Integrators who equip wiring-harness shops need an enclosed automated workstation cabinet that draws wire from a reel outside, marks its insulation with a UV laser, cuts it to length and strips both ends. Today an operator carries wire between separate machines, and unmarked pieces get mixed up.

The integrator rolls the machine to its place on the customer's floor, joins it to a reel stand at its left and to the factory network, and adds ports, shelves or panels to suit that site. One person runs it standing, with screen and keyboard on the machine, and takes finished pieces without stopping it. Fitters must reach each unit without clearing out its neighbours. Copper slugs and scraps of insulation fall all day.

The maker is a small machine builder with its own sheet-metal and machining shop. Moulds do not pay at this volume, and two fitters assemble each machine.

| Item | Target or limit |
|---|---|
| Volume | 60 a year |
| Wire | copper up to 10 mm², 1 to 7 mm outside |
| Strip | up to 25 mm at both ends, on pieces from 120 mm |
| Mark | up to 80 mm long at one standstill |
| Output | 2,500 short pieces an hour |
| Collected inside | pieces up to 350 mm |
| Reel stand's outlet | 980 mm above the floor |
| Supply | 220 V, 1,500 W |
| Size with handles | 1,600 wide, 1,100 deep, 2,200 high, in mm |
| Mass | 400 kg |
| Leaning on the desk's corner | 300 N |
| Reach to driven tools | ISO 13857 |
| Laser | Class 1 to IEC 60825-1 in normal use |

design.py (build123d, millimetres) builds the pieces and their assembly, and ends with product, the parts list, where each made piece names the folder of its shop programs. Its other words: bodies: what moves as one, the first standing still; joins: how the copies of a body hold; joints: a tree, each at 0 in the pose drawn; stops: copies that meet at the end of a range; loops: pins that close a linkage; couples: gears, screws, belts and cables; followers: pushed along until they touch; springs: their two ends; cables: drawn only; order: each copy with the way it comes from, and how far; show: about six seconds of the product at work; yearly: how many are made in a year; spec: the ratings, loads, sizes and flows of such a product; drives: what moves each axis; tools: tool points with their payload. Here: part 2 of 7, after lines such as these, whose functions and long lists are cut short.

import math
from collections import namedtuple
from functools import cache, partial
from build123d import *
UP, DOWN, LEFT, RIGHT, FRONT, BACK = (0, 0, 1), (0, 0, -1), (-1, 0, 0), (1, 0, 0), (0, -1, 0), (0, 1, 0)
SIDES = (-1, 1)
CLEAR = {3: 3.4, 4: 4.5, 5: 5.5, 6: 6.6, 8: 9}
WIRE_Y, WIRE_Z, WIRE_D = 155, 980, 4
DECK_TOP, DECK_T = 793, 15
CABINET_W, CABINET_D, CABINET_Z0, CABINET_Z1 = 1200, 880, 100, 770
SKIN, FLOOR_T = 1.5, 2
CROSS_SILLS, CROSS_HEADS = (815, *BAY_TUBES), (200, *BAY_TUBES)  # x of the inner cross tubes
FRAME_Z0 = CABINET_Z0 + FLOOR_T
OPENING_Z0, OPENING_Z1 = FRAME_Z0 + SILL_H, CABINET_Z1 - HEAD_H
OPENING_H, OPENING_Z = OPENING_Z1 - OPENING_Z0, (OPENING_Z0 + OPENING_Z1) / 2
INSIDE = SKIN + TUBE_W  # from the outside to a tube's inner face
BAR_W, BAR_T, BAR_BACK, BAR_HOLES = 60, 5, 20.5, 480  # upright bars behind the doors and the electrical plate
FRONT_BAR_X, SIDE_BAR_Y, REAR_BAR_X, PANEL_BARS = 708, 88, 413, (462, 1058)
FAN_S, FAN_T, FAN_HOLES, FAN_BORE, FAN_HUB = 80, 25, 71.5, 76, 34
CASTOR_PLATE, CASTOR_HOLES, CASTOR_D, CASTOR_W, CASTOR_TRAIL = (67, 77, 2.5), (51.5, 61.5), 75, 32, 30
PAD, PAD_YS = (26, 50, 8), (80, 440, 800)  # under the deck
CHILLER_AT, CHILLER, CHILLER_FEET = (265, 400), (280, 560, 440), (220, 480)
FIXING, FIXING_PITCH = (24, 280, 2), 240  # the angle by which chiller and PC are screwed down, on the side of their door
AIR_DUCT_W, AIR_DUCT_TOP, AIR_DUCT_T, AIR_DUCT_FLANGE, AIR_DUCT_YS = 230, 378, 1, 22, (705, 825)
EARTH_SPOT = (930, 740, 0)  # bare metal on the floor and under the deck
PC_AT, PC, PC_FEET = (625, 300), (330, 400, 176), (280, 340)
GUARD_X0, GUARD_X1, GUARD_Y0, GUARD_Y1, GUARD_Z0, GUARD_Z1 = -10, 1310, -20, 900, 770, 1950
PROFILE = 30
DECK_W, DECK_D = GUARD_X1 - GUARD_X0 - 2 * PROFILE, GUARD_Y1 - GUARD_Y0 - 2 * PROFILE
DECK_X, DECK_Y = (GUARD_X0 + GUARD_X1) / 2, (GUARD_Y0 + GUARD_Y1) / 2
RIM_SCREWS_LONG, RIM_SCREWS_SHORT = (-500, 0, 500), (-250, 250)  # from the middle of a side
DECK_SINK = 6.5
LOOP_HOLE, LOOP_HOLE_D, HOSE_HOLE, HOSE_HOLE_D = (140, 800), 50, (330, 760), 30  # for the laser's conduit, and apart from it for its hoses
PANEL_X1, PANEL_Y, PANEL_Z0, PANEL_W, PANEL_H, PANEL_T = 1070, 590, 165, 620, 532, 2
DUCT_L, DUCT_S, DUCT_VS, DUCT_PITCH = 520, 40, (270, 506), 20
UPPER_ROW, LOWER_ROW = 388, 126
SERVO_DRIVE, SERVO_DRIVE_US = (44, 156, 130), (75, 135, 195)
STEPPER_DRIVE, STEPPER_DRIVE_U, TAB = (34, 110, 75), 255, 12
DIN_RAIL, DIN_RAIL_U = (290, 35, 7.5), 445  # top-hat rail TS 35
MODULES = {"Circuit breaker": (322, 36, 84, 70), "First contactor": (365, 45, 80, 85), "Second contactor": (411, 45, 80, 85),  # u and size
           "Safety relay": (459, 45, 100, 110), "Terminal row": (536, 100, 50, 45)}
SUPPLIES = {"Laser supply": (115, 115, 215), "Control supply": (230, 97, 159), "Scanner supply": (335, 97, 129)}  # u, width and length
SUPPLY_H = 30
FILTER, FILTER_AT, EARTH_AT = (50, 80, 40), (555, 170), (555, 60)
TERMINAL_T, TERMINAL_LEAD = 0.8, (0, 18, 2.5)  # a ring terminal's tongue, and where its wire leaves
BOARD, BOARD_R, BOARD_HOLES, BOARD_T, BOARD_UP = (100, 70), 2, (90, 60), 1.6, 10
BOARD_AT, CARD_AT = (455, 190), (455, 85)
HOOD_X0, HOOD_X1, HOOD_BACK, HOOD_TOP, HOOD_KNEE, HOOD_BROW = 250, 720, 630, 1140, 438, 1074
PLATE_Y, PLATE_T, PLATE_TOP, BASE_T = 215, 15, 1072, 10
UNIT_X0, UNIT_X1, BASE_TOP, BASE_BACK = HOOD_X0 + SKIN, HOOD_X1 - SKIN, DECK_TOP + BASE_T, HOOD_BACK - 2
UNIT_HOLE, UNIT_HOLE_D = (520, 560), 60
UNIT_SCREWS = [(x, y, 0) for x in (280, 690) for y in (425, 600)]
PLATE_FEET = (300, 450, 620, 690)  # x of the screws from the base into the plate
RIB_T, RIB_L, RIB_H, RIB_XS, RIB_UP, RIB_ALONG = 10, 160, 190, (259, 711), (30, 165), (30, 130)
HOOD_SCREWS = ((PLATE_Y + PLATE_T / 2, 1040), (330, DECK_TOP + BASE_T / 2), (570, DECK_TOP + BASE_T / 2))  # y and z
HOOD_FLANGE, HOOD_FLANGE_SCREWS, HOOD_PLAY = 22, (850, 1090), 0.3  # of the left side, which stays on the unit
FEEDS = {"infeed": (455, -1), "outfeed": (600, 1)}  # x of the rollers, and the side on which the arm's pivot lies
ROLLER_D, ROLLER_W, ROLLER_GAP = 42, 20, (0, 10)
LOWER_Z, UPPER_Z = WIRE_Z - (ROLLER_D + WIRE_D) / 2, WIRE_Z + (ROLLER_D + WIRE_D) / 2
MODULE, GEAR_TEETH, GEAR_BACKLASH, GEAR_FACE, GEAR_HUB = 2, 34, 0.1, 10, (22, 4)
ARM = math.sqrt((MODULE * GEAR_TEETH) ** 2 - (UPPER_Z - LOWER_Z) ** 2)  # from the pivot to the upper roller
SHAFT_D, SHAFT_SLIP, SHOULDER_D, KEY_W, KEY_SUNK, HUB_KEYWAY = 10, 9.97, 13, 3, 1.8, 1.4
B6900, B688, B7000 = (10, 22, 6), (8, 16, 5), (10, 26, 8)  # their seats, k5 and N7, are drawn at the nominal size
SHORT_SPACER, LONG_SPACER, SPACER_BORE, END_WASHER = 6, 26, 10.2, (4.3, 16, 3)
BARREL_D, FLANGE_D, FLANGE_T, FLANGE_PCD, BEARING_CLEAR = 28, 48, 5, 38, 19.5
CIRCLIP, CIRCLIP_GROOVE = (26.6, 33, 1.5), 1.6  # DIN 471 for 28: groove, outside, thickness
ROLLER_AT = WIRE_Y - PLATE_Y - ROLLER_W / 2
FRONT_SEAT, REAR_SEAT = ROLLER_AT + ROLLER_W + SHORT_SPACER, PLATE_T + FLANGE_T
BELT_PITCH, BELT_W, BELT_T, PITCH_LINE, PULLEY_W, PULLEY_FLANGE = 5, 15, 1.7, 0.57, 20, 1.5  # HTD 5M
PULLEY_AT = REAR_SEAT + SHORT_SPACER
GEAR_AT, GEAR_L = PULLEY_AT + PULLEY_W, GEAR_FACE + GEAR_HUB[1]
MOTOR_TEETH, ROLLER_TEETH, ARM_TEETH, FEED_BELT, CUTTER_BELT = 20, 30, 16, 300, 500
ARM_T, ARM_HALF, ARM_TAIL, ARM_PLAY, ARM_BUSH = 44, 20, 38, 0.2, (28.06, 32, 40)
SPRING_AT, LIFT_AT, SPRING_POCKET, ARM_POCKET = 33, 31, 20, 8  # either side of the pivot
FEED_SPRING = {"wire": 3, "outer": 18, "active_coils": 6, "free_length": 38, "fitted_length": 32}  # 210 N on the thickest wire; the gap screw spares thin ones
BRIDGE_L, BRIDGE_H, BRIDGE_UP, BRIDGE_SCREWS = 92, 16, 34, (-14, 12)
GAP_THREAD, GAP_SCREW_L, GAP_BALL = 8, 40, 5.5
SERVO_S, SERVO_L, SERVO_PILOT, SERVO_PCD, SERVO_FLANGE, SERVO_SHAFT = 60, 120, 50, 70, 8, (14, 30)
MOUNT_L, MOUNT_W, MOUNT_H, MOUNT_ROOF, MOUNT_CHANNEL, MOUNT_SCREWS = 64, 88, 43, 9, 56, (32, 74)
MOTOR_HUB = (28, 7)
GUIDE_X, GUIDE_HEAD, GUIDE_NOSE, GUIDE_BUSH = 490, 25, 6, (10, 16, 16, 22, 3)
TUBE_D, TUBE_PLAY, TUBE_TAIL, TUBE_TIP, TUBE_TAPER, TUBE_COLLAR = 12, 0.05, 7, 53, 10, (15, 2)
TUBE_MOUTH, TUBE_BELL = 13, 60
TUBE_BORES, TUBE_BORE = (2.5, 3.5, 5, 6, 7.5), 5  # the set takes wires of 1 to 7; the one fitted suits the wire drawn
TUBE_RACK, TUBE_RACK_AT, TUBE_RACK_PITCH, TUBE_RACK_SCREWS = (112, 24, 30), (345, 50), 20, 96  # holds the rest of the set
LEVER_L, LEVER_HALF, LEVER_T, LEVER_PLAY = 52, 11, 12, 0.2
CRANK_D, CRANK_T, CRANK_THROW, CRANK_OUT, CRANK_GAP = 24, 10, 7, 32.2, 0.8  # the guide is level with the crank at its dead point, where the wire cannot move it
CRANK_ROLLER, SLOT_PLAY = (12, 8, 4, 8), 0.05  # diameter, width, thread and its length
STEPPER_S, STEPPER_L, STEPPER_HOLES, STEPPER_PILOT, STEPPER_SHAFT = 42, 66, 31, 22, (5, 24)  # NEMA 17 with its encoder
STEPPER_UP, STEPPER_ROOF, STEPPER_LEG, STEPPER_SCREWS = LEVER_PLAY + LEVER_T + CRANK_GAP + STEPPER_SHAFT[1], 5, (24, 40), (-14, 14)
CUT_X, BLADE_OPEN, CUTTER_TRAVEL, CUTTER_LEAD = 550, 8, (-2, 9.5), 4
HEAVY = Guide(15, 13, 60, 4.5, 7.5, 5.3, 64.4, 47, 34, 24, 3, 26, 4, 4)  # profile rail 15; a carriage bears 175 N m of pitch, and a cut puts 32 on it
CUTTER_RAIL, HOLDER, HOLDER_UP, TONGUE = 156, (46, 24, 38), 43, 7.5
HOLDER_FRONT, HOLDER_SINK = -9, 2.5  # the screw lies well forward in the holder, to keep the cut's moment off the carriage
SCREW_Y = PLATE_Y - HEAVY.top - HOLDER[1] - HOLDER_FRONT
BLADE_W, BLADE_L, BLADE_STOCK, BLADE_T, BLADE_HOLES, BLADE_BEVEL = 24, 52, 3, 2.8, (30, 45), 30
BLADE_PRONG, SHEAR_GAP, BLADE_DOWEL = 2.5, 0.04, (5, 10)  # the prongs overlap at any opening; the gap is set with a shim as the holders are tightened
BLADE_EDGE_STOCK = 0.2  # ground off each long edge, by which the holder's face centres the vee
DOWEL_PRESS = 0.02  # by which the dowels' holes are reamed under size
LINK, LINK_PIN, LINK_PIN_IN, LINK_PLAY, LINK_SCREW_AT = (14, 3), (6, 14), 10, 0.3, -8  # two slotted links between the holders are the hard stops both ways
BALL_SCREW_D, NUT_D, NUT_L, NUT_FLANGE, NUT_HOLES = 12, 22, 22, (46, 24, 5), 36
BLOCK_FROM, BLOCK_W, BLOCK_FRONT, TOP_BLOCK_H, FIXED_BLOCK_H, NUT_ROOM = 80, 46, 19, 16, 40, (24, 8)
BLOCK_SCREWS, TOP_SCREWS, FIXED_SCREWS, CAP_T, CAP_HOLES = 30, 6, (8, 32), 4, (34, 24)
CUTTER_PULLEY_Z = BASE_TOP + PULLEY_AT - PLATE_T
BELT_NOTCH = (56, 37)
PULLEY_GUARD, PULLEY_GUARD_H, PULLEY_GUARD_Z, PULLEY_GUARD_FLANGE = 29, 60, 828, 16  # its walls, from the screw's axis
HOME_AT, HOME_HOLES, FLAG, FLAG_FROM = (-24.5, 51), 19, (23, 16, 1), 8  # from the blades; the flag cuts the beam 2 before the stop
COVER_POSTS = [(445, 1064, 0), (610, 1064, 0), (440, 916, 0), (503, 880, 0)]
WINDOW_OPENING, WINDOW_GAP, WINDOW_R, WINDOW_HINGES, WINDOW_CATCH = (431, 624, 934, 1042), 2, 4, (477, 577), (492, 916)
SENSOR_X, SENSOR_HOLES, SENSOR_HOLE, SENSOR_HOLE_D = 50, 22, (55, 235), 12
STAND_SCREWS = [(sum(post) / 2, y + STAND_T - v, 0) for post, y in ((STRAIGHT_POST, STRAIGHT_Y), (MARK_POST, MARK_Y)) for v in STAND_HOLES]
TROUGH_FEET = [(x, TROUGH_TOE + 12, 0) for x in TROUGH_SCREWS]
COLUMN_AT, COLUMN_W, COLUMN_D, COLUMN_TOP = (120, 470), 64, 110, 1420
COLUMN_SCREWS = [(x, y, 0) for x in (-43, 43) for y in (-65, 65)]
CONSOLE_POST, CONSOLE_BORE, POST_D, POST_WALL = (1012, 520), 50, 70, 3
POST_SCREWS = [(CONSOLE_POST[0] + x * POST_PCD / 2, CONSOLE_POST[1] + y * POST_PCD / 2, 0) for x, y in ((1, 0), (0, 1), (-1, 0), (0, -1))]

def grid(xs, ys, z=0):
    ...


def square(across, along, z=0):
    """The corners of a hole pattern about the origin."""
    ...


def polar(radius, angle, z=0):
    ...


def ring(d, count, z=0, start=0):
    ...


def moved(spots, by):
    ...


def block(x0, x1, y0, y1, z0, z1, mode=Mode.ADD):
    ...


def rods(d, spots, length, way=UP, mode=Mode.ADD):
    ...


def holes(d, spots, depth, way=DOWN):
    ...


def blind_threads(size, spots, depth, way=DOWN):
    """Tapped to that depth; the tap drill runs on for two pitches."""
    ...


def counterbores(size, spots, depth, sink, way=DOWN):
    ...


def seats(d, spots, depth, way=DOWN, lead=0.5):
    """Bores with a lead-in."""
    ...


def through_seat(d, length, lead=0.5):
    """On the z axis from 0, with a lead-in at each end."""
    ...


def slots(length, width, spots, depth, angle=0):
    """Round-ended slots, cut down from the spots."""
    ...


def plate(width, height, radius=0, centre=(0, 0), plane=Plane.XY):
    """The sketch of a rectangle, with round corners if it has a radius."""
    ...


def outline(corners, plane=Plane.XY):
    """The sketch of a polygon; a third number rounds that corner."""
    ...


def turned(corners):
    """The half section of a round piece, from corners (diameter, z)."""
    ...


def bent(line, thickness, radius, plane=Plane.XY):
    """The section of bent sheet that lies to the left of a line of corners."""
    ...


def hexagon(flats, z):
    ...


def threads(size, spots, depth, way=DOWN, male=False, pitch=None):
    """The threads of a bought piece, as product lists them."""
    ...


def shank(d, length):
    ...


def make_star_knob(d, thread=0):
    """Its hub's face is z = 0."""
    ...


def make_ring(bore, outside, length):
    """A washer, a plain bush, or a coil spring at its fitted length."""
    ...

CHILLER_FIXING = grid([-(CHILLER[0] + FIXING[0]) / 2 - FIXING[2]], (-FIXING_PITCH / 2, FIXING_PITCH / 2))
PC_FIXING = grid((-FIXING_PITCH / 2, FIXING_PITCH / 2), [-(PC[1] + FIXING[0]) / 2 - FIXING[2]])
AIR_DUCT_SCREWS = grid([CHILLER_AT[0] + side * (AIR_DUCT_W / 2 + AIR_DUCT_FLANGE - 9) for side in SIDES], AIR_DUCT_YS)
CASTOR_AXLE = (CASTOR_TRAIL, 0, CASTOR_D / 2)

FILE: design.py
def make_castor_plate():
    """As its fork and wheel: the floor is z = 0, and the swivel axis is z."""
    with BuildPart() as top:
        extrude(plate(*CASTOR_PLATE[:2], 6, plane=Plane.XY.offset(CABINET_Z0)), amount=-CASTOR_PLATE[2])
        revolve(turned([(0, 98), (40, 98), (44, 93.5), (10, 93.5), (10, 85.8), (15, 85.8), (15, 83.5), (0, 83.5)]))  # race and king pin
        holes(CLEAR[8], square(*CASTOR_HOLES, CABINET_Z0), CASTOR_PLATE[2])
    return top.part


def make_castor_fork():
    x, _, z = CASTOR_AXLE
    with BuildPart() as fork:
        extrude(outline([(-24, 88.5), (-24, 78), (x - 4, z - 16, 9), (x + 12, z - 4, 9), (24, 88.5)], Plane.XZ), amount=22.5, both=True)
        block(-30, 50, -19, 19, 0, 86, Mode.SUBTRACT)
        rods(48, [(0, 0, 88.5)], 4.9)
        holes(10.2, [(0, 0, 94)], 10)
        rods(8, [(x, -26, z)], 52, BACK)
        for side in SIDES:
            rods(14, [(x, side * 22.5, z)], 5, (0, side, 0))
    return fork.part


def make_castor_wheel():
    half = CASTOR_W / 2
    with BuildPart() as wheel:
        revolve(turned([(8.2, -18.8), (18, -18.8), (18, -8), (52, -8), (55, -half), (CASTOR_D, -half, 4), (CASTOR_D, half, 4), (55, half), (52, 8), (18, 8), (18, 18.8), (8.2, 18.8)]))
    return wheel.part


RACK_SCREWS, RACK_FOOT, RACK_DEEP = grid((-TUBE_RACK_SCREWS / 2, TUBE_RACK_SCREWS / 2), [0]), 15, 26


def make_deck():
    """In the cabinet's x and y; its top is z = 0."""
    rim = GUARD_Z0 + PROFILE / 2 - DECK_TOP
    with BuildPart() as deck:
        extrude(plate(DECK_W, DECK_D, 2, (DECK_X, DECK_Y)), amount=-DECK_T)
        counterbores(6, grid(CROSS_HEADS, PAD_YS), DECK_T, DECK_SINK)
        for spot, d in ((LOOP_HOLE, LOOP_HOLE_D), (HOSE_HOLE, HOSE_HOLE_D), (UNIT_HOLE, UNIT_HOLE_D + 6), (CONSOLE_POST, CONSOLE_BORE), (SENSOR_HOLE, SENSOR_HOLE_D)):
            holes(d, [(*spot, 0)], DECK_T)
        holes(4, [EARTH_SPOT] + moved(RACK_SCREWS, (*TUBE_RACK_AT, 0)), DECK_T)
        holes(6, UNIT_SCREWS + STAND_SCREWS + on_both_stands(TROUGH_FEET) + POST_SCREWS, DECK_T)
        holes(8, moved(COLUMN_SCREWS, (*COLUMN_AT, 0)), DECK_T)
        for side in SIDES:
            blind_threads(8, [(DECK_X + x, DECK_Y + side * DECK_D / 2, rim) for x in RIM_SCREWS_LONG], 18, (0, -side, 0))
            blind_threads(8, [(DECK_X + side * DECK_W / 2, DECK_Y + y, rim) for y in RIM_SCREWS_SHORT], 18, (-side, 0, 0))
    return deck.part


# ---------------------------------------------------------------- electrics

PANEL_SCREWS = grid([PANEL_X1 - x for x in PANEL_BARS], [OPENING_Z - PANEL_Z0 + side * BAR_HOLES / 2 for side in SIDES])
DUCT_HOLES, RAIL_HOLES = grid((-DUCT_L / 2 + 30, 0, DUCT_L / 2 - 30), [0]), grid((38 - DIN_RAIL[0] / 2, DIN_RAIL[0] / 2 - 38), [0])
TABBED = [*[("Servo drive", SERVO_DRIVE, (u, UPPER_ROW, 0)) for u in SERVO_DRIVE_US], ("Stepper drive", STEPPER_DRIVE, (STEPPER_DRIVE_U, UPPER_ROW, 0)), ("Mains filter", FILTER, (*FILTER_AT, 0)),
          *[(name, size, (u, LOWER_ROW, 0)) for name, (u, *size) in SUPPLIES.items()]]
DUCT_SCREWS = [spot for v in DUCT_VS for spot in moved(DUCT_HOLES, (PANEL_W / 2, v, 0))]
RAIL_SCREWS = moved(RAIL_HOLES, (DIN_RAIL_U, UPPER_ROW, 0))
BOARD_SCREWS = [spot for centre in (BOARD_AT, CARD_AT) for spot in moved(square(*BOARD_HOLES), (*centre, 0))]


def tab_holes(size):
    return grid([0], (-(size[1] + TAB) / 2, (size[1] + TAB) / 2))


TAB_SCREWS = [spot for _, size, centre in TABBED for spot in moved(tab_holes(size), centre)]


def make_electrical_plate():
    with BuildPart() as sheet:
        extrude(plate(PANEL_W, PANEL_H, 4, (PANEL_W / 2, PANEL_H / 2)), amount=-PANEL_T)
        holes(8, PANEL_SCREWS, PANEL_T)
        holes(4, DUCT_SCREWS + RAIL_SCREWS + TAB_SCREWS + [(*EARTH_AT, 0)], PANEL_T)
        holes(3, BOARD_SCREWS, PANEL_T)
    return sheet.part


def make_duct():
    half = DUCT_S / 2
    with BuildPart() as duct:
        block(-DUCT_L / 2, DUCT_L / 2, -half, half, 0, DUCT_S)
        block(-DUCT_L / 2, DUCT_L / 2, 2 - half, half - 2, 2, DUCT_S, Mode.SUBTRACT)
        with Locations((0, 0, 8)), GridLocations(DUCT_PITCH, 0, DUCT_L // DUCT_PITCH - 1, 1):
            Box(8, DUCT_S, DUCT_S, align=(Align.CENTER, Align.CENTER, Align.MIN), mode=Mode.SUBTRACT)
        holes(CLEAR[4], DUCT_HOLES, 2, UP)
    return duct.part


def make_tabbed_case(size, plugs=(), fins=0):
    """A drive or filter with a fixing tab at each end; plugs: where its sockets stand on its front."""
    width, height, depth = size
    with BuildPart() as case:
        block(-width / 2, width / 2, -height / 2, height / 2, 0, depth)
        block(-width / 2, width / 2, -height / 2 - TAB, height / 2 + TAB, 0, 2)
        for k in range(fins):
            block(-width / 2, 8 - width / 2, -height / 2, height / 2, 8 + 10 * k, 14 + 10 * k, Mode.SUBTRACT)
        for v in plugs:
            block(-7, 7, v - 11, v + 11, depth, depth + PLUG_H)
        holes(CLEAR[4], tab_holes(size), 2, UP)
    return case.part


PLUG_H, SERVO_SOCKETS, STEPPER_SOCKETS = 10, (60, 30, 0, -60, -30), (35, 0, -35)  # encoder, motor, bus, supply, safe torque off; motor, bus, supply


def make_din_rail():
    length, width, height = DIN_RAIL
    half = [(12.5, 1), (12.5, height), (width / 2, height), (width / 2, height - 1), (13.5, height - 1), (13.5, 0)]
    with BuildPart() as rail:
        extrude(outline(half + [(-y, z) for y, z in half[::-1]], Plane.YZ), amount=length / 2, both=True)
        holes(CLEAR[4], RAIL_HOLES, 1, UP)
    return rail.part


def make_module(name):
    """Clips on the top-hat rail; its terminals lie on its shoulders."""
    _, width, height, depth = MODULES[name]
    _, rail, lip = DIN_RAIL
    half = [(rail / 2, lip), (rail / 2, lip - 1), (rail / 2 - 2, lip - 1), (rail / 2 - 2, 3), (height / 2, 3), (height / 2, depth - 16), (height / 4, depth - 16), (height / 4, depth)]
    with BuildPart() as module:
        extrude(outline(half + [(-y, z) for y, z in half[::-1]], Plane.YZ), amount=width / 2, both=True)
        ways = int(width // 10)
        holes(5, grid([width * ((k + 0.5) / ways - 0.5) for k in range(ways)], (-0.375 * height, 0.375 * height), depth - 16), 3)
    return module.part


def make_supply(name):
    """Its terminals lie at +y; like the drives, it is screwed on from the front by two tabs."""
    _, width, length = SUPPLIES[name]
    with BuildPart() as supply:
        block(-width / 2, width / 2, -length / 2, length / 2, 0, SUPPLY_H)
        block(-width / 2, width / 2, length / 2 - 17, length / 2, 14, SUPPLY_H, Mode.SUBTRACT)
        with Locations((0, length / 2 - 8, 14)), GridLocations(9.5, 0, 8, 1):
            Box(1.2, 12, 7, align=(Align.CENTER, Align.CENTER, Align.MIN))
        with Locations((0, -12, SUPPLY_H)), GridLocations(0, 10, 1, int(length // 14)):
            Box(width - 24, 4, 3, mode=Mode.SUBTRACT)
        block(-TAB, TAB, -length / 2 - TAB, length / 2 + TAB, 0, 2)
        holes(CLEAR[4], tab_holes((width, length)), 2, UP)
    return supply.part


def make_io_board():
    with BuildPart() as board:
        extrude(plate(*BOARD, BOARD_R), amount=BOARD_T)
        holes(3.2, square(*BOARD_HOLES), BOARD_T, UP)
    return board.part


CARD_SOCKETS = [(-28, 26, 12), (0, 26, 12), (28, 26, 12), (0, -26, 12)]  # scanner, laser, supply, PC


def make_marking_card():
    with BuildPart() as card:
        add(make_io_board())
        block(-12, 12, -12, 12, BOARD_T, 4)
        for x, y, top in CARD_SOCKETS:
            block(x - 11, x + 11, y - 5, y + 5, BOARD_T, top)
    return card.part


def make_ring_terminal():
    with BuildPart() as terminal:
        rods(9, [(0, 0, 0)], TERMINAL_T)
        block(-2.5, 2.5, 3, 9, 0, TERMINAL_T)
        block(-2.5, 2.5, 8, TERMINAL_LEAD[1], 0, 2 * TERMINAL_LEAD[2])
        Hole(2.15)
    return terminal.part


def fixing_angle(spots, way):
    """At the foot of a case; its holes lie at the spots, and its upright that way from them."""
    width, length, thickness = FIXING
    middle = (Vector(spots[0]) + Vector(spots[1])) / 2
    section = bent([(-width / 2, 0), (width / 2 + thickness, 0), (width / 2 + thickness, 30)], thickness, thickness, Plane(middle, way, Vector(way).cross(Vector(UP))))
    extrude(section, amount=length / 2, both=True)
    holes(8, spots, thickness, UP)


CHILLER_PORTS = [(x, CHILLER[1] / 2 + 14, 330) for x in (45, 70, 95, 120)]  # water out, water back, power, flow contact


def make_chiller():
    width, depth, height = CHILLER
    with BuildPart() as chiller:
        extrude(plate(width, depth, 8, plane=Plane.XY.offset(15)), amount=height - 15)
        rods(36, square(*CHILLER_FEET), 15)
        for y in (-depth / 2, depth / 2):  # air in at the front, and out at the back
            with Locations((0, y, 160)), GridLocations(0, 0, 1, 1), Locations(*[(0, 0, 20 * k) for k in range(-5, 6)]):
                Box(width - 60, 6, 10, mode=Mode.SUBTRACT)
        block(-width / 2, 3 - width / 2, -200, -110, 340, 390, Mode.SUBTRACT)  # its display
        rods(44, [(-60, 180, height)], 14)  # the filler cap
        rods(14, CHILLER_PORTS, 14, FRONT)
        fixing_angle(CHILLER_FIXING, RIGHT)
    return chiller.part


def make_air_duct(side):
    """One half, in the cabinet's coordinates. With the floor the two form a tunnel from the chiller's back, over the sill, to the rear grille."""
    front, back = CHILLER_AT[1] + CHILLER[1] / 2 + 3, CABINET_D - 3
    half = [(AIR_DUCT_W / 2 + AIR_DUCT_FLANGE, FRAME_Z0), (AIR_DUCT_W / 2, FRAME_Z0), (AIR_DUCT_W / 2, AIR_DUCT_TOP), (0, AIR_DUCT_TOP)]
    line = [(CHILLER_AT[0] + side * x, z) for x, z in half[::-side]]
    with BuildPart() as duct:
        extrude(bent(line, AIR_DUCT_T, AIR_DUCT_T, Plane.XZ.offset(-back)), amount=back - front, dir=FRONT)
        block(0, CABINET_W, CABINET_D - INSIDE - 3, CABINET_D, FRAME_Z0, OPENING_Z0 + 2, Mode.SUBTRACT)
        holes(5, moved(AIR_DUCT_SCREWS, (0, 0, FRAME_Z0)), AIR_DUCT_T, UP)
    return duct.part


PC_PORTS = [(x, PC[1] / 2 + 6, 130) for x in range(-120, 121, 30)]


def make_pc():
    width, depth, height = PC
    with BuildPart() as pc:
        extrude(plate(width, depth, 4, plane=Plane.XY.offset(10)), amount=height - 10)
        rods(26, square(*PC_FEET), 10)
        with Locations(*[(-60, -depth / 2, 40 + 14 * k) for k in range(8)]):
            Box(160, 5, 6, mode=Mode.SUBTRACT)
        rods(16, [(110, -depth / 2, 130)], 3, FRONT)
        for x, y, z in PC_PORTS:
            block(x - 9, x + 9, depth / 2, y, z - 6, z + 6)
        fixing_angle(PC_FIXING, BACK)
    return pc.part


def make_fan_frame():
    """Its outlet seats on z = 0, and it stands below."""
    with BuildPart() as frame:
        extrude(plate(FAN_S, FAN_S, 4), amount=-FAN_T)
        holes(FAN_BORE, [(0, 0, 0)], FAN_T)
        with Locations((0, 0, -1.5)):
            Box(FAN_S, 4, 3)
            Box(4, FAN_S, 3)
        rods(FAN_HUB, [(0, 0, 0)], 3, DOWN)
        rods(8, [(0, 0, 0)], 18, DOWN)
        holes(4, square(FAN_HOLES, FAN_HOLES), 12)
    return frame.part


def make_fan_rotor():
    with BuildPart() as rotor:
        with PolarLocations(FAN_BORE / 2 - 13, 7), Locations(Location((0, 0, -13), (40, 0, 0))):
            Box(22, 18, 1.2)
        rods(FAN_HUB, [(0, 0, -3.3)], 20, DOWN)
        holes(8.1, [(0, 0, 0)], 18.1)
    return rotor.part


def make_main_switch():
    """The handle turns a quarter; it is drawn as one with its bezel"""
    with BuildPart() as knob:
        add(make_panel_head((48, 0), (48, 4), (36, 4), (36, 12), (0, 12)))
        extrude(plate(10, 44, 4, plane=Plane.XY.offset(12)), amount=16)
    return knob.part


def make_network_socket():
    with BuildPart() as socket:
        add(make_panel_device((28, 0), (28, 4), (0, 4)))
        block(-5.95, 5.95, -3.45, 3.45, -10, 4, Mode.SUBTRACT)  # RJ45
        block(-3.1, 3.1, -6, 0, -10, 4, Mode.SUBTRACT)
    return socket.part


GLAND = (20, 1.5, 10)


def make_cable_gland():
    with BuildPart() as gland:
        revolve(turned([(0, -GLAND[2]), (GLAND[0], -GLAND[2]), (GLAND[0], 0), (22, 0), (22, 24, 5), (0, 24)]))
        extrude(hexagon(25, 0), amount=5)
        Hole(4.5)
    return gland.part


def make_gland_nut():
    with BuildPart() as nut:
        extrude(hexagon(26, -SKIN), amount=-6)
        Hole(GLAND[0] / 2)
    return nut.part


# ---------------------------------------------------------------- cut-and-strip unit


def pitch_radius(teeth):
    return teeth * BELT_PITCH / (2 * math.pi)


def centres(length):
    """Between the motor's pulley and the large one, for a belt of that length."""
    straight, step = length - BELT_PITCH * (MOTOR_TEETH + ROLLER_TEETH) / 2, pitch_radius(ROLLER_TEETH) - pitch_radius(MOTOR_TEETH)
    return (straight + math.sqrt(straight**2 - 8 * step**2)) / 4


FEED_MOTOR_Z = LOWER_Z - math.sqrt(centres(FEED_BELT) ** 2 - ARM**2)
CUTTER_MOTOR_Y = SCREW_Y + centres(CUTTER_BELT)
HOUSING_SCREWS = ring(FLANGE_PCD, 3, start=90)
HOLDER_Z, TOP_BLOCK_Z, FIXED_BLOCK_Z = WIRE_Z + HOLDER_UP, WIRE_Z + BLOCK_FROM, WIRE_Z - BLOCK_FROM - FIXED_BLOCK_H
TOP_BLOCK_SCREWS = grid((-BLOCK_SCREWS / 2, BLOCK_SCREWS / 2), [TOP_SCREWS])
FIXED_BLOCK_SCREWS = grid((-BLOCK_SCREWS / 2, BLOCK_SCREWS / 2), FIXED_SCREWS)
CRANK_CENTRE = (GUIDE_X + CRANK_OUT, WIRE_Z - CRANK_THROW, 0)
HOME_CENTRE = (CUT_X + HOME_AT[0], WIRE_Z + HOME_AT[1], 0)
HOME_SCREWS = grid([0], (-HOME_HOLES / 2, HOME_HOLES / 2))
HOME_LEAD = (HOME_CENTRE[0] - 14, HOME_CENTRE[1] + 20, 0)
WINDOW_LEAD = (WINDOW_CATCH[0] + 8, WINDOW_CATCH[1] + 19, 0)
PULLEY_GUARD_SCREWS = grid([CUT_X + side * (PULLEY_GUARD + PULLEY_GUARD_FLANGE - 6) for side in SIDES], [PULLEY_GUARD_Z])
STEPPER_FEET = grid(STEPPER_SCREWS, [sum(STEPPER_LEG) / 2])


def rail_holes(length, guide):
    count = int((length - 10) // guide.pitch) + 1
    return [guide.pitch * (k - (count - 1) / 2) for k in range(count)]


def feed_mount_screws(x, side):
    along = Vector(-side * ARM, LOWER_Z - FEED_MOTOR_Z).normalized()
    return [(x + side * ARM + u * along.X - v * along.Y, FEED_MOTOR_Z + u * along.Y + v * along.X, 0) for u, v, _ in square(*MOUNT_SCREWS)]


def make_mechanism_plate():
    """Seen from the front: y is the height above the floor, the front face is z = 0."""
    with BuildPart() as piece:
        block(UNIT_X0, UNIT_X1, BASE_TOP, PLATE_TOP, -PLATE_T, 0)
        extrude(plate(BELT_NOTCH[0], 2 * BELT_NOTCH[1], 8, (CUT_X, BASE_TOP)), amount=-PLATE_T, mode=Mode.SUBTRACT)
        for x, side in FEEDS.values():
            for centre in ((x, LOWER_Z, 0), (x + side * ARM, UPPER_Z, 0)):
                seats(BARREL_D, moved([centre], (0, 0, -PLATE_T)), PLATE_T, UP)
                holes(4, moved(HOUSING_SCREWS, centre), PLATE_T)
            slots(16 + ROLLER_GAP[1], 16, [(x, UPPER_Z - WIRE_D + ROLLER_GAP[1] / 2, 0)], PLATE_T, 90)
            holes(5, grid([x + side * (ARM - u) for u in BRIDGE_SCREWS], [UPPER_Z + BRIDGE_UP + BRIDGE_H / 2]) + feed_mount_screws(x, side), PLATE_T)
        seats(GUIDE_BUSH[1], [(GUIDE_X, WIRE_Z, 0)], PLATE_T)
        holes(5, moved(STEPPER_FEET, CRANK_CENTRE) + COVER_POSTS, PLATE_T)
        holes(4, grid([CUT_X], [WIRE_Z + z for z in rail_holes(CUTTER_RAIL, HEAVY)]) + PULLEY_GUARD_SCREWS, PLATE_T)
        holes(3, moved(HOME_SCREWS, HOME_CENTRE), PLATE_T)
        holes(CLEAR[4], moved(TOP_BLOCK_SCREWS, (CUT_X, TOP_BLOCK_Z, 0)), PLATE_T)
        holes(CLEAR[5], moved(FIXED_BLOCK_SCREWS, (CUT_X, FIXED_BLOCK_Z, 0)), PLATE_T)
        holes(CLEAR[6], [HOME_LEAD, WINDOW_LEAD], PLATE_T)
        counterbores(5, grid(RIB_XS, [BASE_TOP + z for z in RIB_UP]), PLATE_T, 5.5)
        blind_threads(5, grid(PLATE_FEET, [BASE_TOP], -PLATE_T / 2), 14, BACK)
        for x, way in ((UNIT_X0, RIGHT), (UNIT_X1, LEFT)):
            blind_threads(4, [(x, HOOD_SCREWS[0][1], -PLATE_T / 2)], 11, way)
    return piece.part


BASE_SCREWS = grid(PLATE_FEET, [PLATE_Y + PLATE_T / 2], -BASE_T) + grid(RIB_XS, [PLATE_Y + PLATE_T + y for y in RIB_ALONG], -BASE_T)


def make_unit_base():
    """In the cabinet's x and y; its top is z = 0. The rear end tapers, to lead the hood on and to clear its welded corners."""
    with BuildPart() as base:
        extrude(outline([(UNIT_X0, PLATE_Y), (UNIT_X1, PLATE_Y), (UNIT_X1, BASE_BACK - 40), (UNIT_X1 - 3, BASE_BACK), (UNIT_X0 + 3, BASE_BACK), (UNIT_X0, BASE_BACK - 40)]), amount=BASE_T, dir=DOWN)
        holes(UNIT_HOLE_D, [(*UNIT_HOLE, 0)], BASE_T)
        holes(CLEAR[6], UNIT_SCREWS, BASE_T)
        holes(5, moved(square(*MOUNT_SCREWS[::-1]), (CUT_X, CUTTER_MOTOR_Y, 0)), BASE_T)
        counterbores(5, BASE_SCREWS, BASE_T, 5.5, UP)
        for x, way in ((UNIT_X0, RIGHT), (UNIT_X1, LEFT)):
            blind_threads(4, [(x, y, z - BASE_TOP) for y, z in HOOD_SCREWS[1:]], 11, way)
    return base.part


def make_rib():
    """x runs back along the base, y up the plate."""
    with BuildPart() as rib:
        extrude(outline([(0, 0), (RIB_L, 0), (RIB_L, 30), (30, RIB_H), (0, RIB_H)]), amount=RIB_T / 2, both=True)
        blind_threads(5, grid([0], RIB_UP), 14, RIGHT)
        blind_threads(5, grid(RIB_ALONG, [0]), 14, BACK)
    return rib.part


HOOD_LINE = [(HOOD_BACK, DECK_TOP + 1), (HOOD_BACK, HOOD_TOP), (HOOD_KNEE, HOOD_TOP), (PLATE_Y, HOOD_BROW)]


HOOD_FLANGE_Y = HOOD_BACK - SKIN
HOOD_FLANGE_HOLES = [(HOOD_X0 + HOOD_FLANGE - 8, HOOD_BACK, z) for z in HOOD_FLANGE_SCREWS]


def make_hood():
    """Its left edge lies on the left side."""
    with BuildPart() as hood:
        extrude(bent(HOOD_LINE, SKIN, SKIN, Plane.YZ.offset(HOOD_X0)), amount=UNIT_X1 - HOOD_X0)
        holes(5, HOOD_FLANGE_HOLES, SKIN, FRONT)
    return hood.part


def make_left_hood_side():
    """It stays on the unit; the hood is screwed to its flange."""
    (_, heel), _, (knee, top), (front, brow) = HOOD_LINE
    under, bend = SKIN + HOOD_PLAY, HOOD_FLANGE_Y - 2 * SKIN
    flange = [(HOOD_X0 + HOOD_FLANGE, HOOD_FLANGE_Y), (HOOD_X0, HOOD_FLANGE_Y), (HOOD_X0, bend - 1)]
    with BuildPart() as side:
        extrude(outline([(bend, heel), (bend, top - under), (knee, top - under), (front, brow - under), (front, heel)], Plane.YZ.offset(HOOD_X0)), amount=SKIN)
        extrude(bent(flange, SKIN, SKIN, Plane.XY.offset(BASE_TOP + 2)), amount=top - BASE_TOP - 10)
        holes(5, [(HOOD_X0, y, z) for y, z in HOOD_SCREWS], SKIN, RIGHT)
        holes(CLEAR[4], HOOD_FLANGE_HOLES, 2 * SKIN, FRONT)
    return side.part


def make_hood_side():
    """The right one, which is welded to the hood; x and y are the cabinet's y and z."""
    heel, corner_top, knee, brow = HOOD_LINE
    with BuildPart() as side:
        extrude(outline([heel, (*corner_top, 2 * SKIN), knee, brow, (PLATE_Y, heel[1] - 0.9), (heel[0] - 10, heel[1] - 0.9)]), amount=SKIN)
        holes(5, [(*spot, SKIN) for spot in HOOD_SCREWS], SKIN)
    return side.part


def make_bearing_housing():
    """The arm swings on its barrel, behind the circlip."""
    _, seat, width = B6900
    nose, groove, barrel = FRONT_SEAT - 4, -ARM_T - ARM_PLAY, BARREL_D - 0.02
    outside = [(seat + 1, nose), (barrel - 1, nose), (barrel, nose + 0.5), (barrel, groove - CIRCLIP_GROOVE), (CIRCLIP[0], groove - CIRCLIP_GROOVE), (CIRCLIP[0], groove), (barrel, groove),
               (barrel, PLATE_T), (FLANGE_D, PLATE_T), (FLANGE_D, REAR_SEAT - 0.5), (FLANGE_D - 1, REAR_SEAT), (seat + 1, REAR_SEAT)]
    inside = [(seat, REAR_SEAT - 0.5), (seat, REAR_SEAT - width), (BEARING_CLEAR, REAR_SEAT - width),
              (BEARING_CLEAR, FRONT_SEAT + width + 0.2), (seat, FRONT_SEAT + width + 0.2), (seat, nose + 0.5)]
    with BuildPart() as housing:
        revolve(turned(outside + inside))
        holes(CLEAR[4], moved(HOUSING_SCREWS, (0, 0, REAR_SEAT)), FLANGE_T)
    return housing.part


def keyseats(keys):
    """keys: the middle and the length of each; they face +x."""
    with BuildSketch(Plane.YZ.offset(SHAFT_D / 2 - KEY_SUNK)) as sketch:
        for middle, length in keys:
            with Locations((0, middle)):
                SlotOverall(length, KEY_W, rotation=90)
    extrude(sketch.sketch, amount=KEY_W, mode=Mode.SUBTRACT)


def keyed_bore(d, length, key=KEY_W, deep=HUB_KEYWAY):
    through_seat(d, length)
    block(0, d / 2 + deep, -key / 2, key / 2, 0, length, Mode.SUBTRACT)


def make_feed_shaft(start, front, rear, end, keys):
    """Its bearings' outer faces lie at front and rear; each end screw draws its stack against a shoulder."""
    width = B6900[2]
    nose = [(SHAFT_SLIP - 1, start), (SHAFT_SLIP, start + 0.5), (SHAFT_SLIP, front - 0.5), (SHAFT_D, front)] if start < front else [(SHAFT_D - 1, start), (SHAFT_D, start + 0.5)]
    with BuildPart() as shaft:
        revolve(turned([(0, start), *nose, (SHAFT_D, front + width), (SHOULDER_D, front + width), (SHOULDER_D, rear - width), (SHAFT_D, rear - width),
                        (SHAFT_D, rear), (SHAFT_SLIP, rear + 0.5), (SHAFT_SLIP, end - 0.5), (SHAFT_SLIP - 1, end), (0, end)]))
        keyseats(keys)
        blind_threads(4, [(0, 0, start)], 10, UP)
        blind_threads(4, [(0, 0, end)], 10)
    return shaft.part


ROLLER_KEY, GEAR_KEY, PULLEY_KEY = (ROLLER_AT + ROLLER_W / 2 + 0.5, 16), (PULLEY_AT + (PULLEY_W + GEAR_L) / 2 - 0.5, 28), (PULLEY_AT + PULLEY_W / 2 - 0.5, 16)
UPPER_END = LONG_SPACER + PULLEY_W


def make_lower_shaft():
    return make_feed_shaft(ROLLER_AT + 0.5, FRONT_SEAT, REAR_SEAT, GEAR_AT + GEAR_L - 0.5, [ROLLER_KEY, GEAR_KEY])


def make_pivot_shaft():
    return make_feed_shaft(FRONT_SEAT + 0.5, FRONT_SEAT, REAR_SEAT, GEAR_AT + GEAR_L - 0.5, [GEAR_KEY])


def make_upper_shaft():
    return make_feed_shaft(ROLLER_AT + 0.5, -ARM_T, 0, UPPER_END - 0.5, [ROLLER_KEY, PULLEY_KEY])


def make_spacer(length):
    with BuildPart() as spacer:
        rods(SHOULDER_D, [(0, 0, 0)], length)
        through_seat(SPACER_BORE, length, 0.3)
    return spacer.part

def make_feed_roller():
    """Its tread is knurled, and drawn smooth"""
    with BuildPart() as roller:
        revolve(turned([(0, 0), (ROLLER_D - 2, 0), (ROLLER_D, 1), (ROLLER_D, ROLLER_W - 1), (ROLLER_D - 2, ROLLER_W), (0, ROLLER_W)]))
        keyed_bore(SHAFT_D, ROLLER_W)
    return roller.part


def gear_outline():
    """Involute teeth of 20 degrees; the first is centred on +x."""
    pitch = MODULE * GEAR_TEETH / 2
    base, tip, root = pitch * math.cos(math.radians(20)), pitch + MODULE, pitch - 1.25 * MODULE

    def involute(r):
        angle = math.acos(min(1, base / r))
        return math.degrees(math.tan(angle) - angle)

    def flank(r, middle, side):
        half = 90 / GEAR_TEETH - math.degrees(GEAR_BACKLASH / (2 * pitch)) + involute(pitch) - involute(r)
        return polar(r, middle + side * half)

    with BuildSketch() as sketch:
        with BuildLine():
            for middle in (360 * k / GEAR_TEETH for k in range(GEAR_TEETH)):
                for side in SIDES:
                    ThreePointArc(*[flank(r, middle, side) for r in (root, pitch, tip)])
                Line(flank(tip, middle, -1), flank(tip, middle, 1))
                Line(flank(root, middle, 1), flank(root, middle + 360 / GEAR_TEETH, -1))
        make_face()
    return sketch.sketch


def make_feed_gear():
    with BuildPart() as gear:
        rods(GEAR_HUB[0], [(0, 0, 0)], GEAR_HUB[1])
        extrude(Pos(0, 0, GEAR_HUB[1]) * gear_outline(), amount=GEAR_FACE, dir=UP)
        keyed_bore(SHAFT_D, GEAR_L)
    return gear.part


def make_pulley(teeth, hub=False):
    """The motor's has a hub with a set screw; the others are clamped in their shaft's stack."""
    tip, face = pitch_radius(teeth) - PITCH_LINE, PULLEY_W - 2 * PULLEY_FLANGE
    with BuildPart() as pulley:
        with BuildSketch(Plane.XY.offset(PULLEY_FLANGE)):
            Circle(tip)
            with PolarLocations(tip - 0.6, teeth):
                Circle(1.55, mode=Mode.SUBTRACT)
        extrude(amount=face)
        rods(round(2 * tip + 4.5), [(0, 0, 0), (0, 0, PULLEY_FLANGE + face)], PULLEY_FLANGE)
        if hub:
            rods(MOTOR_HUB[0], [(0, 0, PULLEY_W)], MOTOR_HUB[1])
            keyed_bore(SERVO_SHAFT[0], PULLEY_W + MOTOR_HUB[1], 5, 2.3)
            holes(4, HUB_SCREW, MOTOR_HUB[0] / 2, FRONT)
        else:
            keyed_bore(SHAFT_D, PULLEY_W)
    return pulley.part


HUB_SCREW = [(0, MOTOR_HUB[0] / 2, PULLEY_W + MOTOR_HUB[1] / 2)]


def make_belt(first, second, distance):
    """Round pulleys at the origin and at x = distance. Its teeth are left out"""
    with BuildPart() as belt:
        for over, mode in ((BELT_T, Mode.ADD), (0, Mode.SUBTRACT)):
            r1, r2 = (pitch_radius(teeth) - PITCH_LINE + over for teeth in (first, second))
            lean = math.degrees(math.acos((r1 - r2) / distance))
            a, b = polar(r1, lean), moved([polar(r2, lean)], (distance, 0, 0))[0]
            with BuildSketch():
                with BuildLine():
                    Line(a, b)
                    ThreePointArc(b, (distance + r2, 0), (b[0], -b[1]))
                    Line((b[0], -b[1]), (a[0], -a[1]))
                    ThreePointArc((a[0], -a[1]), (-r1, 0), a)
                make_face()
            extrude(amount=BELT_W / 2, both=True, mode=mode)
    return belt.part


def make_roller_arm():
    """The pivot is the z axis, the roller lies at x = ARM, and y is up. Front and back are alike."""
    nose, half, (_, seat, width) = ARM + 18, ARM_T / 2, B6900
    with BuildPart() as arm:
        extrude(outline([(-ARM_TAIL, ARM_HALF, 2), (-ARM_TAIL, 6, 6), (-14, -ARM_HALF, 12), (nose, -ARM_HALF, 14), (nose, ARM_HALF, 14)]), amount=half, both=True)
        seats(ARM_BUSH[1], [(0, 0, half)], ARM_T)
        seats(ARM_BUSH[1], [(0, 0, -half)], half, UP)
        holes(BEARING_CLEAR, [(ARM, 0, half)], ARM_T)
        seats(seat, [(ARM, 0, half)], width + 0.1)
        seats(seat, [(ARM, 0, -half)], width + 0.1, UP)
        holes(SPRING_POCKET, [(SPRING_AT, ARM_HALF, 0)], ARM_POCKET, FRONT)
    return arm.part


def make_spring_bridge():
    """In the arm's coordinates."""
    half, top = ARM_T / 2, BRIDGE_UP + BRIDGE_H
    with BuildPart() as bridge:
        extrude(plate(BRIDGE_L, BRIDGE_H, 2, (0, BRIDGE_UP + BRIDGE_H / 2)), amount=half, both=True)
        holes(CLEAR[5], grid(BRIDGE_SCREWS, [BRIDGE_UP + BRIDGE_H / 2], half), ARM_T)
        holes(GAP_THREAD, [(-LIFT_AT, top, 0)], BRIDGE_H, FRONT)
        holes(SPRING_POCKET, [(SPRING_AT, BRIDGE_UP, 0)], ARM_HALF - ARM_POCKET + FEED_SPRING["fitted_length"] - BRIDGE_UP, BACK)
    return bridge.part


def make_coil_spring(sizes):
    return make_ring(sizes["outer"] - 2 * sizes["wire"], sizes["outer"], sizes["fitted_length"])


def make_gap_screw():
    """Its tip, a hardened ball, is z = 0."""
    with BuildPart() as screw:
        with Locations((0, 0, GAP_BALL / 2)):
            Sphere(GAP_BALL / 2)
        revolve(turned([(0, 2), (GAP_THREAD - 2, 2), (GAP_THREAD, 3), (GAP_THREAD, GAP_SCREW_L), (0, GAP_SCREW_L)]))
        with Locations((0, 0, GAP_SCREW_L)):
            add(make_star_knob(40))
    return screw.part


SERVO_HOLES = ring(SERVO_PCD, 4, start=45)
SERVO_PLUGS = [(-SERVO_S / 2 - 12, 0, -70), (-SERVO_S / 2 - 12, 0, -105)]  # power and encoder


def make_servo_case():
    """The flange's face is z = 0, and the shaft points to +z."""
    with BuildPart() as case:
        extrude(plate(SERVO_S, SERVO_S, 3), amount=-SERVO_L + 26)
        extrude(plate(SERVO_S - 4, SERVO_S - 4, 10), amount=-SERVO_L)
        holes(16, moved(ring(SERVO_PCD + 4, 4, start=45), (0, 0, -SERVO_FLANGE)), SERVO_L)
        holes(5.5, SERVO_HOLES, SERVO_FLANGE)
        rods(SERVO_PILOT - 0.02, [(0, 0, 0)], 3)
        for x, _, z in SERVO_PLUGS:
            block(x, 4 - SERVO_S / 2, -10, 10, z - 9, z + 9)
        holes(SERVO_SHAFT[0] + 0.1, [(0, 0, 3)], 100)
        holes(33, [(0, 0, -19.9)], 55.2)
    return case.part


def make_servo_rotor():
    d, length = SERVO_SHAFT
    with BuildPart() as rotor:
        revolve(turned([(0, -96), (d - 0.02, -96), (d - 0.02, -75), (32, -75), (32, -20), (d - 0.02, -20), (d - 0.02, length - 0.5), (d - 1, length), (0, length)]))
        block(4, d / 2 + 2, -2.49, 2.49, 8, length - 2)  # its key
    return rotor.part


def make_motor_mount():
    """A bridge over the belt, which runs along x; its slots let the belt be tightened."""
    with BuildPart() as mount:
        extrude(plate(MOUNT_L, MOUNT_W, 4), amount=MOUNT_H)
        block(-MOUNT_L, MOUNT_L, -MOUNT_CHANNEL / 2, MOUNT_CHANNEL / 2, 0, MOUNT_H - MOUNT_ROOF, Mode.SUBTRACT)
        seats(SERVO_PILOT, [(0, 0, MOUNT_H)], MOUNT_ROOF)
        holes(5, moved(SERVO_HOLES, (0, 0, MOUNT_H)), MOUNT_ROOF)
        slots(11, 6, square(*MOUNT_SCREWS, MOUNT_H), MOUNT_H)
    return mount.part


TUBE_OUT = PLATE_Y - WIRE_Y
SPINDLE_NOSE, SPINDLE_END = TUBE_OUT + GUIDE_NOSE, -PLATE_T - LEVER_PLAY - LEVER_T
SPINDLE_D, SPINDLE_FLAT, COLLAR_SEAT, TUBE_GRIP = 9.96, 4, TUBE_COLLAR[1] - TUBE_TAIL, 2
TUBE_BED = TUBE_OUT - (TUBE_D - TUBE_PLAY) / 2
TUBE_COLLAR_BED = TUBE_BED - 3


def make_spindle_blank():
    shoulder = GUIDE_BUSH[4]
    with BuildPart() as blank:
        revolve(turned([(0, SPINDLE_END), (SPINDLE_D - 1, SPINDLE_END), (SPINDLE_D, SPINDLE_END + 0.5), (SPINDLE_D, shoulder), (GUIDE_HEAD, shoulder),
                        (GUIDE_HEAD, SPINDLE_NOSE - 1), (GUIDE_HEAD - 2, SPINDLE_NOSE), (0, SPINDLE_NOSE)]))
    return blank.part


def make_guide_spindle():
    """As the lever: z points to the front from the plate's face, and the tube lies along x. It is laid in from the front, its collar against the flat."""
    with BuildPart() as spindle:
        add(make_spindle_blank())
        block(-GUIDE_HEAD, GUIDE_HEAD, -TUBE_D / 2, TUBE_D / 2, TUBE_BED, SPINDLE_NOSE, Mode.SUBTRACT)
        block(-GUIDE_HEAD, COLLAR_SEAT, -GUIDE_HEAD, GUIDE_HEAD, TUBE_COLLAR_BED, SPINDLE_NOSE, Mode.SUBTRACT)
        holes(4, [(TUBE_GRIP, GUIDE_HEAD / 2, TUBE_OUT)], GUIDE_HEAD / 2, FRONT)
        block(-SPINDLE_D, -SPINDLE_FLAT, -SPINDLE_D, SPINDLE_D, SPINDLE_END, SPINDLE_END + LEVER_T - 1, Mode.SUBTRACT)
    return spindle.part


def make_guide_tube(bore):
    """The wire runs toward +z. Its bell ends by the spindle's axis, z = 0, so that the swing bends the wire once and does not lift it."""
    d, collar, throat = TUBE_D - TUBE_PLAY, TUBE_COLLAR[0], (TUBE_MOUTH - bore) / 2 / math.tan(math.radians(TUBE_BELL / 2)) - TUBE_TAIL
    with BuildPart() as tube:
        revolve(turned([(TUBE_MOUTH, -TUBE_TAIL), (collar, -TUBE_TAIL), (collar, COLLAR_SEAT), (d, COLLAR_SEAT), (d, TUBE_TIP - TUBE_TAPER), (bore + 1.6, TUBE_TIP), (bore, TUBE_TIP), (bore, throat)]))
    return tube.part


SPARE_BORES = [bore for bore in TUBE_BORES if bore != TUBE_BORE]
RACK_PLACES = grid([TUBE_RACK_PITCH * (k - (len(SPARE_BORES) - 1) / 2) for k in range(len(SPARE_BORES))], [0], TUBE_RACK[2])


def make_tube_rack():
    length, width, height = TUBE_RACK
    with BuildPart() as rack:
        extrude(plate(length, width, 3), amount=height)
        holes(TUBE_D + 0.5, RACK_PLACES, RACK_DEEP)
        counterbores(4, moved(RACK_SCREWS, (0, 0, height)), height, height - RACK_FOOT)
    return rack.part


CRANK_REACH = math.hypot(CRANK_OUT, CRANK_THROW)


def make_guide_lever():
    """The crank's roller runs in its slot, and drives it both ways."""
    width = CRANK_ROLLER[0] + SLOT_PLAY
    with BuildPart() as lever:
        extrude(plate(LEVER_L + LEVER_HALF, 2 * LEVER_HALF, 8, ((LEVER_L - LEVER_HALF) / 2, 0)), amount=LEVER_T)
        seats(SHAFT_D, [(0, 0, LEVER_T)], LEVER_T)
        slots(2 * CRANK_THROW + width + 2, width, [(CRANK_REACH, 0, LEVER_T)], LEVER_T)
        holes(4, [(-LEVER_HALF, 0, LEVER_T / 2)], LEVER_HALF, RIGHT)
    return lever.part


CRANK_PIN = [(0, CRANK_THROW, CRANK_T)]


def make_guide_crank():
    """The shaft is the z axis."""
    with BuildPart() as crank:
        rods(CRANK_D, [(0, 0, 0)], CRANK_T)
        through_seat(STEPPER_SHAFT[0], CRANK_T)
        holes(CRANK_ROLLER[2], CRANK_PIN, CRANK_T)
        holes(4, [(0, -CRANK_D / 2, CRANK_T / 2)], CRANK_D / 2, BACK)
    return crank.part


def make_crank_roller():
    """Its shoulder seats on z = 0. The ring, which runs on needles, is drawn as one with its stud"""
    d, width, size, length = CRANK_ROLLER
    with BuildPart() as roller:
        revolve(turned([*shank(size, length), (size, 0), (7.5, 0), (7.5, 1), (d, 1), (d, 1 + width), (0, 1 + width)]))
        extrude(hexagon(2.5, 1 + width), amount=-2.5, mode=Mode.SUBTRACT)
    return roller.part


def make_stepper_bracket():
    """The crank's axis is z, the plate's back z = 0; the motor hangs behind its roof."""
    half, low = 25, -23
    with BuildPart() as bracket:
        block(-half, half, low, STEPPER_LEG[1], -STEPPER_UP, STEPPER_ROOF - STEPPER_UP)
        block(-half, half, *STEPPER_LEG, -STEPPER_UP, 0)
        seats(STEPPER_PILOT, [(0, 0, -STEPPER_UP)], STEPPER_ROOF, UP)
        holes(CLEAR[3], square(STEPPER_HOLES, STEPPER_HOLES, -STEPPER_UP), STEPPER_ROOF, UP)
        holes(CLEAR[5], STEPPER_FEET, STEPPER_UP)
    return bracket.part


def make_stepper_case():
    with BuildPart() as case:
        extrude(plate(STEPPER_S, STEPPER_S, 5), amount=-48)
        extrude(plate(STEPPER_S - 4, STEPPER_S - 4, 8), amount=-STEPPER_L)
        rods(STEPPER_PILOT - 0.04, [(0, 0, 0)], 2)
        holes(3, square(STEPPER_HOLES, STEPPER_HOLES), 4.5)
        holes(STEPPER_SHAFT[0] + 0.1, [(0, 0, 2)], 56)
        holes(23, [(0, 0, -9.9)], 28.2)
    return case.part


def make_stepper_rotor():
    d, length = STEPPER_SHAFT[0] - 0.02, STEPPER_SHAFT[1]
    with BuildPart() as rotor:
        revolve(turned([(0, -53), (d, -53), (d, -38), (22, -38), (22, -10), (d, -10), (d, length - 0.4), (d - 0.8, length), (0, length)]))
        block(-d, d, -d, -2, length - 15, length, Mode.SUBTRACT)
    return rotor.part


def rail_section(guide, play):
    side, top = guide.rail_w / 2 + play, guide.rail_h
    half = [(side, -play), (side, top - 5.5), (side - 1.2, top - 3.7), (side, top - 2), (side, top + play)]
    return outline(half + [(-y, z) for y, z in half[::-1]], Plane.YZ)


def make_rail(length, guide):
    """Along x, on z = 0."""
    spots = grid(rail_holes(length, guide), [0], guide.rail_h)
    with BuildPart() as rail:
        extrude(rail_section(guide, 0), amount=length / 2, both=True)
        holes(guide.hole, spots, guide.rail_h)
        holes(guide.head, spots, guide.sink)
    return rail.part


def carriage_holes(guide):
    return square(guide.holes, guide.holes, guide.top)


def carriage_threads(guide):
    return threads(guide.size, carriage_holes(guide), guide.tapped)


def make_carriage(guide):
    half = guide.width / 2
    with BuildPart() as carriage:
        block(-guide.body / 2, guide.body / 2, -half, half, guide.under, guide.top)
        block(-guide.length / 2, guide.length / 2, 0.5 - half, half - 0.5, guide.under, guide.top - 0.5)  # end caps
        extrude(rail_section(guide, 0.05), amount=guide.length, both=True, mode=Mode.SUBTRACT)
        holes(guide.size, carriage_holes(guide), guide.tapped)
    return carriage.part


BLADE_SEAT = -SHEAR_GAP / 2
TONGUE_HOLES = [(BLADE_SEAT, WIRE_Y - SCREW_Y, z - HOLDER_UP) for z in BLADE_HOLES]
DOWEL_AT = (TONGUE, WIRE_Y - SCREW_Y, BLADE_L + BLADE_DOWEL[0] / 2 - HOLDER_UP)
HOLDER_SCREWS = [(x, HOLDER_FRONT, z) for x, z, _ in carriage_holes(HEAVY)]
NUT_SCREWS = grid((-NUT_HOLES / 2, NUT_HOLES / 2), [0])
FLAG_SCREWS = [(-HOLDER[0] / 2, FLAG_FROM + 3.5, z) for z in (-4.5, 4.5)]
LINK_SCREW = [(HOLDER[0] / 2, 0, LINK_SCREW_AT)]


def make_blade_holder():
    """The upper one, about the screw's axis; the lower one is the same, turned over.
    The blade's ground edge lies on its front face, which centres the vee and squares it; a dowel behind the blade takes the cut."""
    width, depth, height = HOLDER
    with BuildPart() as holder:
        block(-width / 2, width / 2, HOLDER_FRONT, HOLDER_FRONT + depth, -height / 2, height / 2)
        block(BLADE_SEAT, TONGUE, HOLDER_FRONT - BLADE_W, HOLDER_FRONT, -height / 2, height / 2)
        holes(BALL_SCREW_D + 1, [(0, 0, height / 2)], height)
        counterbores(4, HOLDER_SCREWS, depth, HOLDER_SINK, BACK)
        holes(4, TONGUE_HOLES, TONGUE - BLADE_SEAT, RIGHT)
        holes(BLADE_DOWEL[0] - DOWEL_PRESS, [DOWEL_AT], TONGUE - BLADE_SEAT, LEFT)
        blind_threads(4, moved(NUT_SCREWS, (0, 0, height / 2)), 9)
        blind_threads(3, FLAG_SCREWS, 6, RIGHT)
        blind_threads(4, LINK_SCREW, 8, LEFT)
        holes(LINK_PIN[0] - DOWEL_PRESS, [(width / 2, 0, 0)], width, LEFT)
    return holder.part


def make_stop_link():
    """It sits on its holder's pin at the origin; the other holder's pin meets an end of its slot at each end of the travel."""
    (width, thickness), pin = LINK, LINK_PIN[0]
    far, near = (2 * (travel - HOLDER_UP) for travel in CUTTER_TRAVEL)
    with BuildPart() as link:
        extrude(plate(width, width + 2 - far, 4, (0, (far - 2) / 2)), amount=thickness)
        holes(pin + LINK_PLAY, [(0, 0, 0)], thickness, UP)
        holes(CLEAR[4], [(0, LINK_SCREW_AT, 0)], thickness, UP)
        slots(near - far + pin, pin + LINK_PLAY, [(0, (near + far) / 2, thickness)], thickness, 90)
    return link.part


def make_dowel(d, length):
    with BuildPart() as pin:
        Cylinder(d / 2, length, align=(Align.CENTER, Align.CENTER, Align.MIN))
        chamfer(pin.edges().filter_by(GeomType.CIRCLE), 0.4)
    return pin.part


def make_blade_blank(thickness=BLADE_STOCK, half=BLADE_W / 2 + BLADE_EDGE_STOCK):
    """As cut from the stock, before its faces, its long edges and its vee are ground."""
    corners = [(BLADE_OPEN + BLADE_PRONG, -BLADE_PRONG), (half, -BLADE_PRONG), (half, BLADE_L - 1), (half - 1, BLADE_L)]
    with BuildPart() as blank:
        section = outline([(0, BLADE_OPEN)] + corners + [(-x, y) for x, y in corners[::-1]], Plane.XY.offset(BLADE_T / 2))
        extrude(section, amount=thickness / 2, both=True)
        holes(CLEAR[4], grid([0], BLADE_HOLES, BLADE_STOCK), 2 * BLADE_STOCK)
    return blank.part


def make_blade():
    """The flat face is z = 0 and the wire's axis is z."""
    run = BLADE_T / math.tan(math.radians(BLADE_BEVEL)) * math.sqrt(2)
    with BuildPart() as blade:
        add(make_blade_blank(BLADE_T, BLADE_W / 2))
        vees = [outline([(-BLADE_W, root - BLADE_W), (0, root), (BLADE_W, root - BLADE_W)], Plane.XY.offset(z)) for root, z in ((BLADE_OPEN, 0), (BLADE_OPEN + run, BLADE_T))]
        loft(vees, ruled=True, mode=Mode.SUBTRACT)
    return blade.part


def make_home_flag():
    with BuildPart() as flag:
        extrude(plate(*FLAG[:2], 1, (FLAG[0] / 2 + FLAG_FROM, 0)), amount=FLAG[2])
        holes(CLEAR[3], [(y, z, 0) for _, y, z in FLAG_SCREWS], FLAG[2], UP)
    return flag.part


def make_home_switch():
    with BuildPart() as switch:
        block(-6.5, 6.5, -13, 13, 0, 3)
        for side in SIDES:
            block(*sorted((side * 2.5, side * 6.5)), -3.5, 3.5, 3, 14)
        holes(3.2, HOME_SCREWS, 3, UP)
    return switch.part


PAIR_TOP = FIXED_BLOCK_Z + 2 * B7000[2]
CUTTER_KEY = (CUTTER_PULLEY_Z + PULLEY_W / 2 + 0.5, 16)
SCREW_FOOT = [(0, 0, CUTTER_PULLEY_Z + 0.5)]


def make_ball_screw():
    """z is the height above the floor. Right hand above the wire, left hand below."""
    foot, top = SCREW_FOOT[0][2], TOP_BLOCK_Z + TOP_BLOCK_H
    with BuildPart() as screw:
        revolve(turned([(0, foot), (SHAFT_SLIP - 1, foot), (SHAFT_SLIP, foot + 0.5), (SHAFT_SLIP, FIXED_BLOCK_Z - 0.5), (SHAFT_D, FIXED_BLOCK_Z), (SHAFT_D, PAIR_TOP), (BALL_SCREW_D, PAIR_TOP),
                        (BALL_SCREW_D, top - B688[2]), (B688[0], top - B688[2]), (B688[0], top), (B688[0] - 1, top + 0.5), (0, top + 0.5)]))
        keyseats([CUTTER_KEY])
        holes(4, SCREW_FOOT, 11, UP)
    return screw.part


def make_screw_nut(bore, outside, length, flange, pitch, size):
    """The flange seats on z = 0."""
    with BuildPart() as nut:
        extrude(plate(*flange[:2], 6), amount=flange[2])
        rods(outside, [(0, 0, 0)], length)
        Hole(bore / 2 + 0.1)
        holes(CLEAR[size], grid((-pitch / 2, pitch / 2), [0]), flange[2], UP)
    return nut.part


def make_ball_nut():
    return make_screw_nut(BALL_SCREW_D, NUT_D, NUT_L, NUT_FLANGE, NUT_HOLES, 4)


BLOCK_BACK = PLATE_Y - SCREW_Y


def make_top_block():
    """As the fixed block: about the screw's axis, with the plate toward +y. Its bearing has room to creep along its seat as the screw warms."""
    with BuildPart() as piece:
        extrude(outline([(-BLOCK_W / 2, BLOCK_BACK), (-BLOCK_W / 2, -16, 8), (BLOCK_W / 2, -16, 8), (BLOCK_W / 2, BLOCK_BACK)]), amount=TOP_BLOCK_H)
        seats(B688[1], [(0, 0, TOP_BLOCK_H)], B688[2] + 1)
        holes(NUT_ROOM[0], [(0, 0, 0)], NUT_ROOM[1], UP)
        holes(BALL_SCREW_D + 2, [(0, 0, TOP_BLOCK_H)], TOP_BLOCK_H)
        blind_threads(4, [(x, BLOCK_BACK, z) for x, z, _ in TOP_BLOCK_SCREWS], 12, FRONT)
    return piece.part
